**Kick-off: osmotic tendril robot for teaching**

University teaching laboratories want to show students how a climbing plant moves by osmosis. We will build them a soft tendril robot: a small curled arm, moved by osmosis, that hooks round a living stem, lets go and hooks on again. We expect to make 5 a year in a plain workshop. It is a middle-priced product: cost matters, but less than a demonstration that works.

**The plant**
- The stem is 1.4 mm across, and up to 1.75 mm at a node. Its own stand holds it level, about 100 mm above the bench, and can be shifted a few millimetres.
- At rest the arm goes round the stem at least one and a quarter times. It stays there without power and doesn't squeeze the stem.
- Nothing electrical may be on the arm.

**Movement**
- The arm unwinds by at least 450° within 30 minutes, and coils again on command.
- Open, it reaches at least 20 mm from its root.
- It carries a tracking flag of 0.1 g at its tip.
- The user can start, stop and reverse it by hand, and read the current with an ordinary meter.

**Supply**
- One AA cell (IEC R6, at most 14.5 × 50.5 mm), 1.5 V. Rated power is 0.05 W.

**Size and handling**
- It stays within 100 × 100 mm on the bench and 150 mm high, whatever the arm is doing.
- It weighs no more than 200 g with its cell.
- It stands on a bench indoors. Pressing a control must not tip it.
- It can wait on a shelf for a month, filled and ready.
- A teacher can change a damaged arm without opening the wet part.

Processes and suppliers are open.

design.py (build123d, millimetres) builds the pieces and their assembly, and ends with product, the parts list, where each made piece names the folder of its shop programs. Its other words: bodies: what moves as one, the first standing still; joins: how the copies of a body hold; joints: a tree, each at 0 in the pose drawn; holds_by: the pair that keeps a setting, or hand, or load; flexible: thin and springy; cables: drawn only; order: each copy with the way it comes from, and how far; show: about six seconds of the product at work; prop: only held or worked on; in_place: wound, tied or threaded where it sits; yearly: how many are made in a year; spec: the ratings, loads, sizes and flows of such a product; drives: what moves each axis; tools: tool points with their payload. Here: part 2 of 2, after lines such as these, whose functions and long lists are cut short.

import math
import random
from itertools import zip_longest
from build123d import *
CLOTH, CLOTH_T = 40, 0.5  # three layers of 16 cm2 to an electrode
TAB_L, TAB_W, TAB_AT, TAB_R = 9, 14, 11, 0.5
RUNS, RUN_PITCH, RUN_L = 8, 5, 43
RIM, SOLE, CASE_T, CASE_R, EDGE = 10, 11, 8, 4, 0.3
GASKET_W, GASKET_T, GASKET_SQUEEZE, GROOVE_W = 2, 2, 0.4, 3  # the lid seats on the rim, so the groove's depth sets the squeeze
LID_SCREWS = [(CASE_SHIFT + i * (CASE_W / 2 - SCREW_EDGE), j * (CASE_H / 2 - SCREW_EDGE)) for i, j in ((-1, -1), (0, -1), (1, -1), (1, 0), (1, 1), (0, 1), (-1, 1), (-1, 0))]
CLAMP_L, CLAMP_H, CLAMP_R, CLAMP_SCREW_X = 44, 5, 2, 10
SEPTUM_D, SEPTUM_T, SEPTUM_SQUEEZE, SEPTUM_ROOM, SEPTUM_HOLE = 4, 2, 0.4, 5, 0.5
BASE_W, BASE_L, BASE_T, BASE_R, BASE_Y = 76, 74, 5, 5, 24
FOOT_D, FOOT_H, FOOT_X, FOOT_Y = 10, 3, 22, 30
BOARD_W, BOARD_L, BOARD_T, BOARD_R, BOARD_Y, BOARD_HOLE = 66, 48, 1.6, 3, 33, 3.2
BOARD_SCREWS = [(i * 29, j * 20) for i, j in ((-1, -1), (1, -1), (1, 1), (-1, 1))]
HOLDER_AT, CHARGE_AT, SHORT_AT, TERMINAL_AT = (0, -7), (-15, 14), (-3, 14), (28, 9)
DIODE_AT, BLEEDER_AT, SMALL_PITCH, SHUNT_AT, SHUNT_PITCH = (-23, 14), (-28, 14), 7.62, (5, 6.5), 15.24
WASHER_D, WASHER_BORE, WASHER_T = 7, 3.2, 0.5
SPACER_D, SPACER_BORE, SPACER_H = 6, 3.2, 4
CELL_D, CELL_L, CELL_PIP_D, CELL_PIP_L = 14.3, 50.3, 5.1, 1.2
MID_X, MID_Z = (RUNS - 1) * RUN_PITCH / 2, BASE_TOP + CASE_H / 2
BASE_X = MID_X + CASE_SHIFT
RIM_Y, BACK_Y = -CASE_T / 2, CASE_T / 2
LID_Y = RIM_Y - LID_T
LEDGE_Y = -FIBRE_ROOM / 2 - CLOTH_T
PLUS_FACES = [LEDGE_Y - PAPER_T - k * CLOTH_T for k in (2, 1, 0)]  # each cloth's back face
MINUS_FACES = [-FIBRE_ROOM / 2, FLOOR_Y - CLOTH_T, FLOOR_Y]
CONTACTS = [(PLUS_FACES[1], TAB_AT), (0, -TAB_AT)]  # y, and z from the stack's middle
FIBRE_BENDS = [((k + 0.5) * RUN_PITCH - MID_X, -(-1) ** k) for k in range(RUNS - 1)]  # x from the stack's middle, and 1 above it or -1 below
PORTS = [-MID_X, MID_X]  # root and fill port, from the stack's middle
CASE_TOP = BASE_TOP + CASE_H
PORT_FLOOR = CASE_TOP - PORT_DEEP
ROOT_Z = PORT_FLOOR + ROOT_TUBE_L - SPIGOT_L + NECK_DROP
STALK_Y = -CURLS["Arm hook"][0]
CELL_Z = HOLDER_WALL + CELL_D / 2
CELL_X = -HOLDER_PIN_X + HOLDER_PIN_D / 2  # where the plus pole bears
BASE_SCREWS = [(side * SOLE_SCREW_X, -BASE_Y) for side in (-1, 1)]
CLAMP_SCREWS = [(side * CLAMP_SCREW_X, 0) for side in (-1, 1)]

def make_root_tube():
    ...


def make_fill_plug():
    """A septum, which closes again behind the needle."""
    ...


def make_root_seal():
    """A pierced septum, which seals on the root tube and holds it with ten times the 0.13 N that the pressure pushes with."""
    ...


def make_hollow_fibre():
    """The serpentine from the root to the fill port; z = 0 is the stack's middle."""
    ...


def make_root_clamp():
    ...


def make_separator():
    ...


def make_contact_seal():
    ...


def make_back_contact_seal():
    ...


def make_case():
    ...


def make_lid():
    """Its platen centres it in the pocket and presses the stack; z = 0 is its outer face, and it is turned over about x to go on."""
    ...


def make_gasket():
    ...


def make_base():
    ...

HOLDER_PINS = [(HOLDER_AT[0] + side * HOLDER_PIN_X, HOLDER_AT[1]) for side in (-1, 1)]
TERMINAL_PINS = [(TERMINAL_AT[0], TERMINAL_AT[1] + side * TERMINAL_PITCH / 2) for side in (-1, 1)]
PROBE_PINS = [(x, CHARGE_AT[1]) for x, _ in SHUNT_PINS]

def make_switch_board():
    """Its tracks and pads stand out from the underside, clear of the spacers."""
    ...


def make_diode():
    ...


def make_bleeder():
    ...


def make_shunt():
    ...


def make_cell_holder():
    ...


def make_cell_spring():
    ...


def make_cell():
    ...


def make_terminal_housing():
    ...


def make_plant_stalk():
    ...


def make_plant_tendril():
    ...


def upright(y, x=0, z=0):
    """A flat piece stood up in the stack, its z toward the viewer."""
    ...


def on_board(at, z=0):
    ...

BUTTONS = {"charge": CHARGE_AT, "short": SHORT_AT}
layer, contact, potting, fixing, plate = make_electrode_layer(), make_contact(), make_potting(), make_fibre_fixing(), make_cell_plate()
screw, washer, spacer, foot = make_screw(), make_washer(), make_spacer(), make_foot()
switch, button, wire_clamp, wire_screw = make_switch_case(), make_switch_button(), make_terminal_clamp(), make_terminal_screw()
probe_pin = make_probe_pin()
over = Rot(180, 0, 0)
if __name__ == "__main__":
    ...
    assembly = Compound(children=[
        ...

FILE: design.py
        Pos(0, 0, PORT_FLOOR) * make_root_tube(),  # Root tube-1
        Pos(0, 0, CASE_TOP - SEPTUM_SQUEEZE / 2) * make_root_seal(),  # Root seal-1
        Pos(MID_X + PORTS[1], 0, CASE_TOP - SEPTUM_SQUEEZE / 2) * make_fill_plug(),  # Fill plug-1
        Pos(MID_X, 0, CASE_TOP) * make_root_clamp(),  # Root clamp-1
        *[Pos(MID_X + x, 0, CASE_TOP - SOLE) * potting for x in PORTS],  # Potting
        Pos(0, 0, MID_Z) * make_hollow_fibre(),  # Hollow fibre-1
        *[upright(0, x, side * RUN_L / 2) * Rot(0, 0, 90 - side * 90) * fixing for x, side in FIBRE_BENDS],  # Fibre fixing
        *[upright(y) * layer for y in PLUS_FACES],  # Electrode layer
        *[upright(y - CLOTH_T) * over * layer for y in MINUS_FACES],  # Electrode layer
        upright(LEDGE_Y) * make_separator(),  # Separator-1
        *[upright(y, CLOTH / 2 + TAB_L, z) * contact for y, z in CONTACTS],  # Contact
        upright(0) * make_contact_seal(),  # Contact seal-1
        upright(0) * make_back_contact_seal(),  # Back contact seal-1
        upright(BACK_Y) * make_case(),  # Case-1
        upright(RIM_Y + GASKET_SQUEEZE / 2) * make_gasket(),  # Gasket-1
        upright(LID_Y) * over * make_lid(),  # Lid-1
        *[upright(LID_Y, x, z) * washer for x, z in LID_SCREWS],  # Washer
        *[upright(LID_Y - WASHER_T, x, z) * screw for x, z in LID_SCREWS],  # Screw
        Pos(BASE_X, BASE_Y, FOOT_H) * make_base(),  # Base-1
        *[Pos(BASE_X + x, BASE_Y + y, FOOT_H) * over * washer for x, y in BASE_SCREWS],  # Washer
        *[Pos(BASE_X + x, BASE_Y + y, FOOT_H - WASHER_T) * over * screw for x, y in BASE_SCREWS],  # Screw
        *[Pos(BASE_X + i * FOOT_X, BASE_Y + j * FOOT_Y, FOOT_H) * foot for i in (-1, 1) for j in (-1, 1)],  # Foot
        *[on_board(at, -BOARD_T - SPACER_H) * spacer for at in BOARD_SCREWS],  # Spacer
        on_board((0, 0), -BOARD_T) * make_switch_board(),  # Switch board-1
        on_board(DIODE_AT) * Rot(0, 0, -90) * make_diode(),  # Diode-1
        on_board(BLEEDER_AT) * Rot(0, 0, -90) * make_bleeder(),  # Bleeder-1
        on_board(SHUNT_AT) * make_shunt(),  # Shunt-1
        *[on_board(at) * probe_pin for at in PROBE_PINS],  # Probe pin
        *[on_board(at) * washer for at in BOARD_SCREWS],  # Washer
        *[on_board(at, WASHER_T) * screw for at in BOARD_SCREWS],  # Screw
        *[Pos(MID_X + x, y, CASE_TOP + CLAMP_H) * washer for x, y in CLAMP_SCREWS],  # Washer
        *[Pos(MID_X + x, y, CASE_TOP + CLAMP_H + WASHER_T) * screw for x, y in CLAMP_SCREWS],  # Screw
        on_board(HOLDER_AT) * make_cell_holder(),  # Cell holder-1
        *[on_board(at) * plate for at in HOLDER_PINS],  # Cell plate
        on_board(HOLDER_AT, CELL_Z) * Pos(-CELL_X, 0, 0) * Rot(0, -90, 0) * make_cell_spring(),  # Cell spring-1
        on_board(HOLDER_AT, CELL_Z) * Pos(CELL_X + CELL_L, 0, 0) * Rot(0, -90, 0) * make_cell(),  # Cell-1
        *[on_board(at) * switch for at in BUTTONS.values()],  # Switch case
        *[on_board(at) * button for at in BUTTONS.values()],  # Switch button
        on_board(TERMINAL_AT) * Rot(0, 0, 90) * make_terminal_housing(),  # Terminal housing-1
        *[on_board(at) * Rot(0, 0, 90) * wire_clamp for at in TERMINAL_PINS],  # Terminal clamp
        *[on_board(at) * Rot(0, 0, 90) * wire_screw for at in TERMINAL_PINS],  # Terminal screw
        Pos(0, STALK_Y, ROOT_Z) * make_plant_stalk(),  # Plant stalk-1
        Pos(0, STALK_Y, ROOT_Z) * make_plant_tendril(),  # Plant tendril-1
    ])
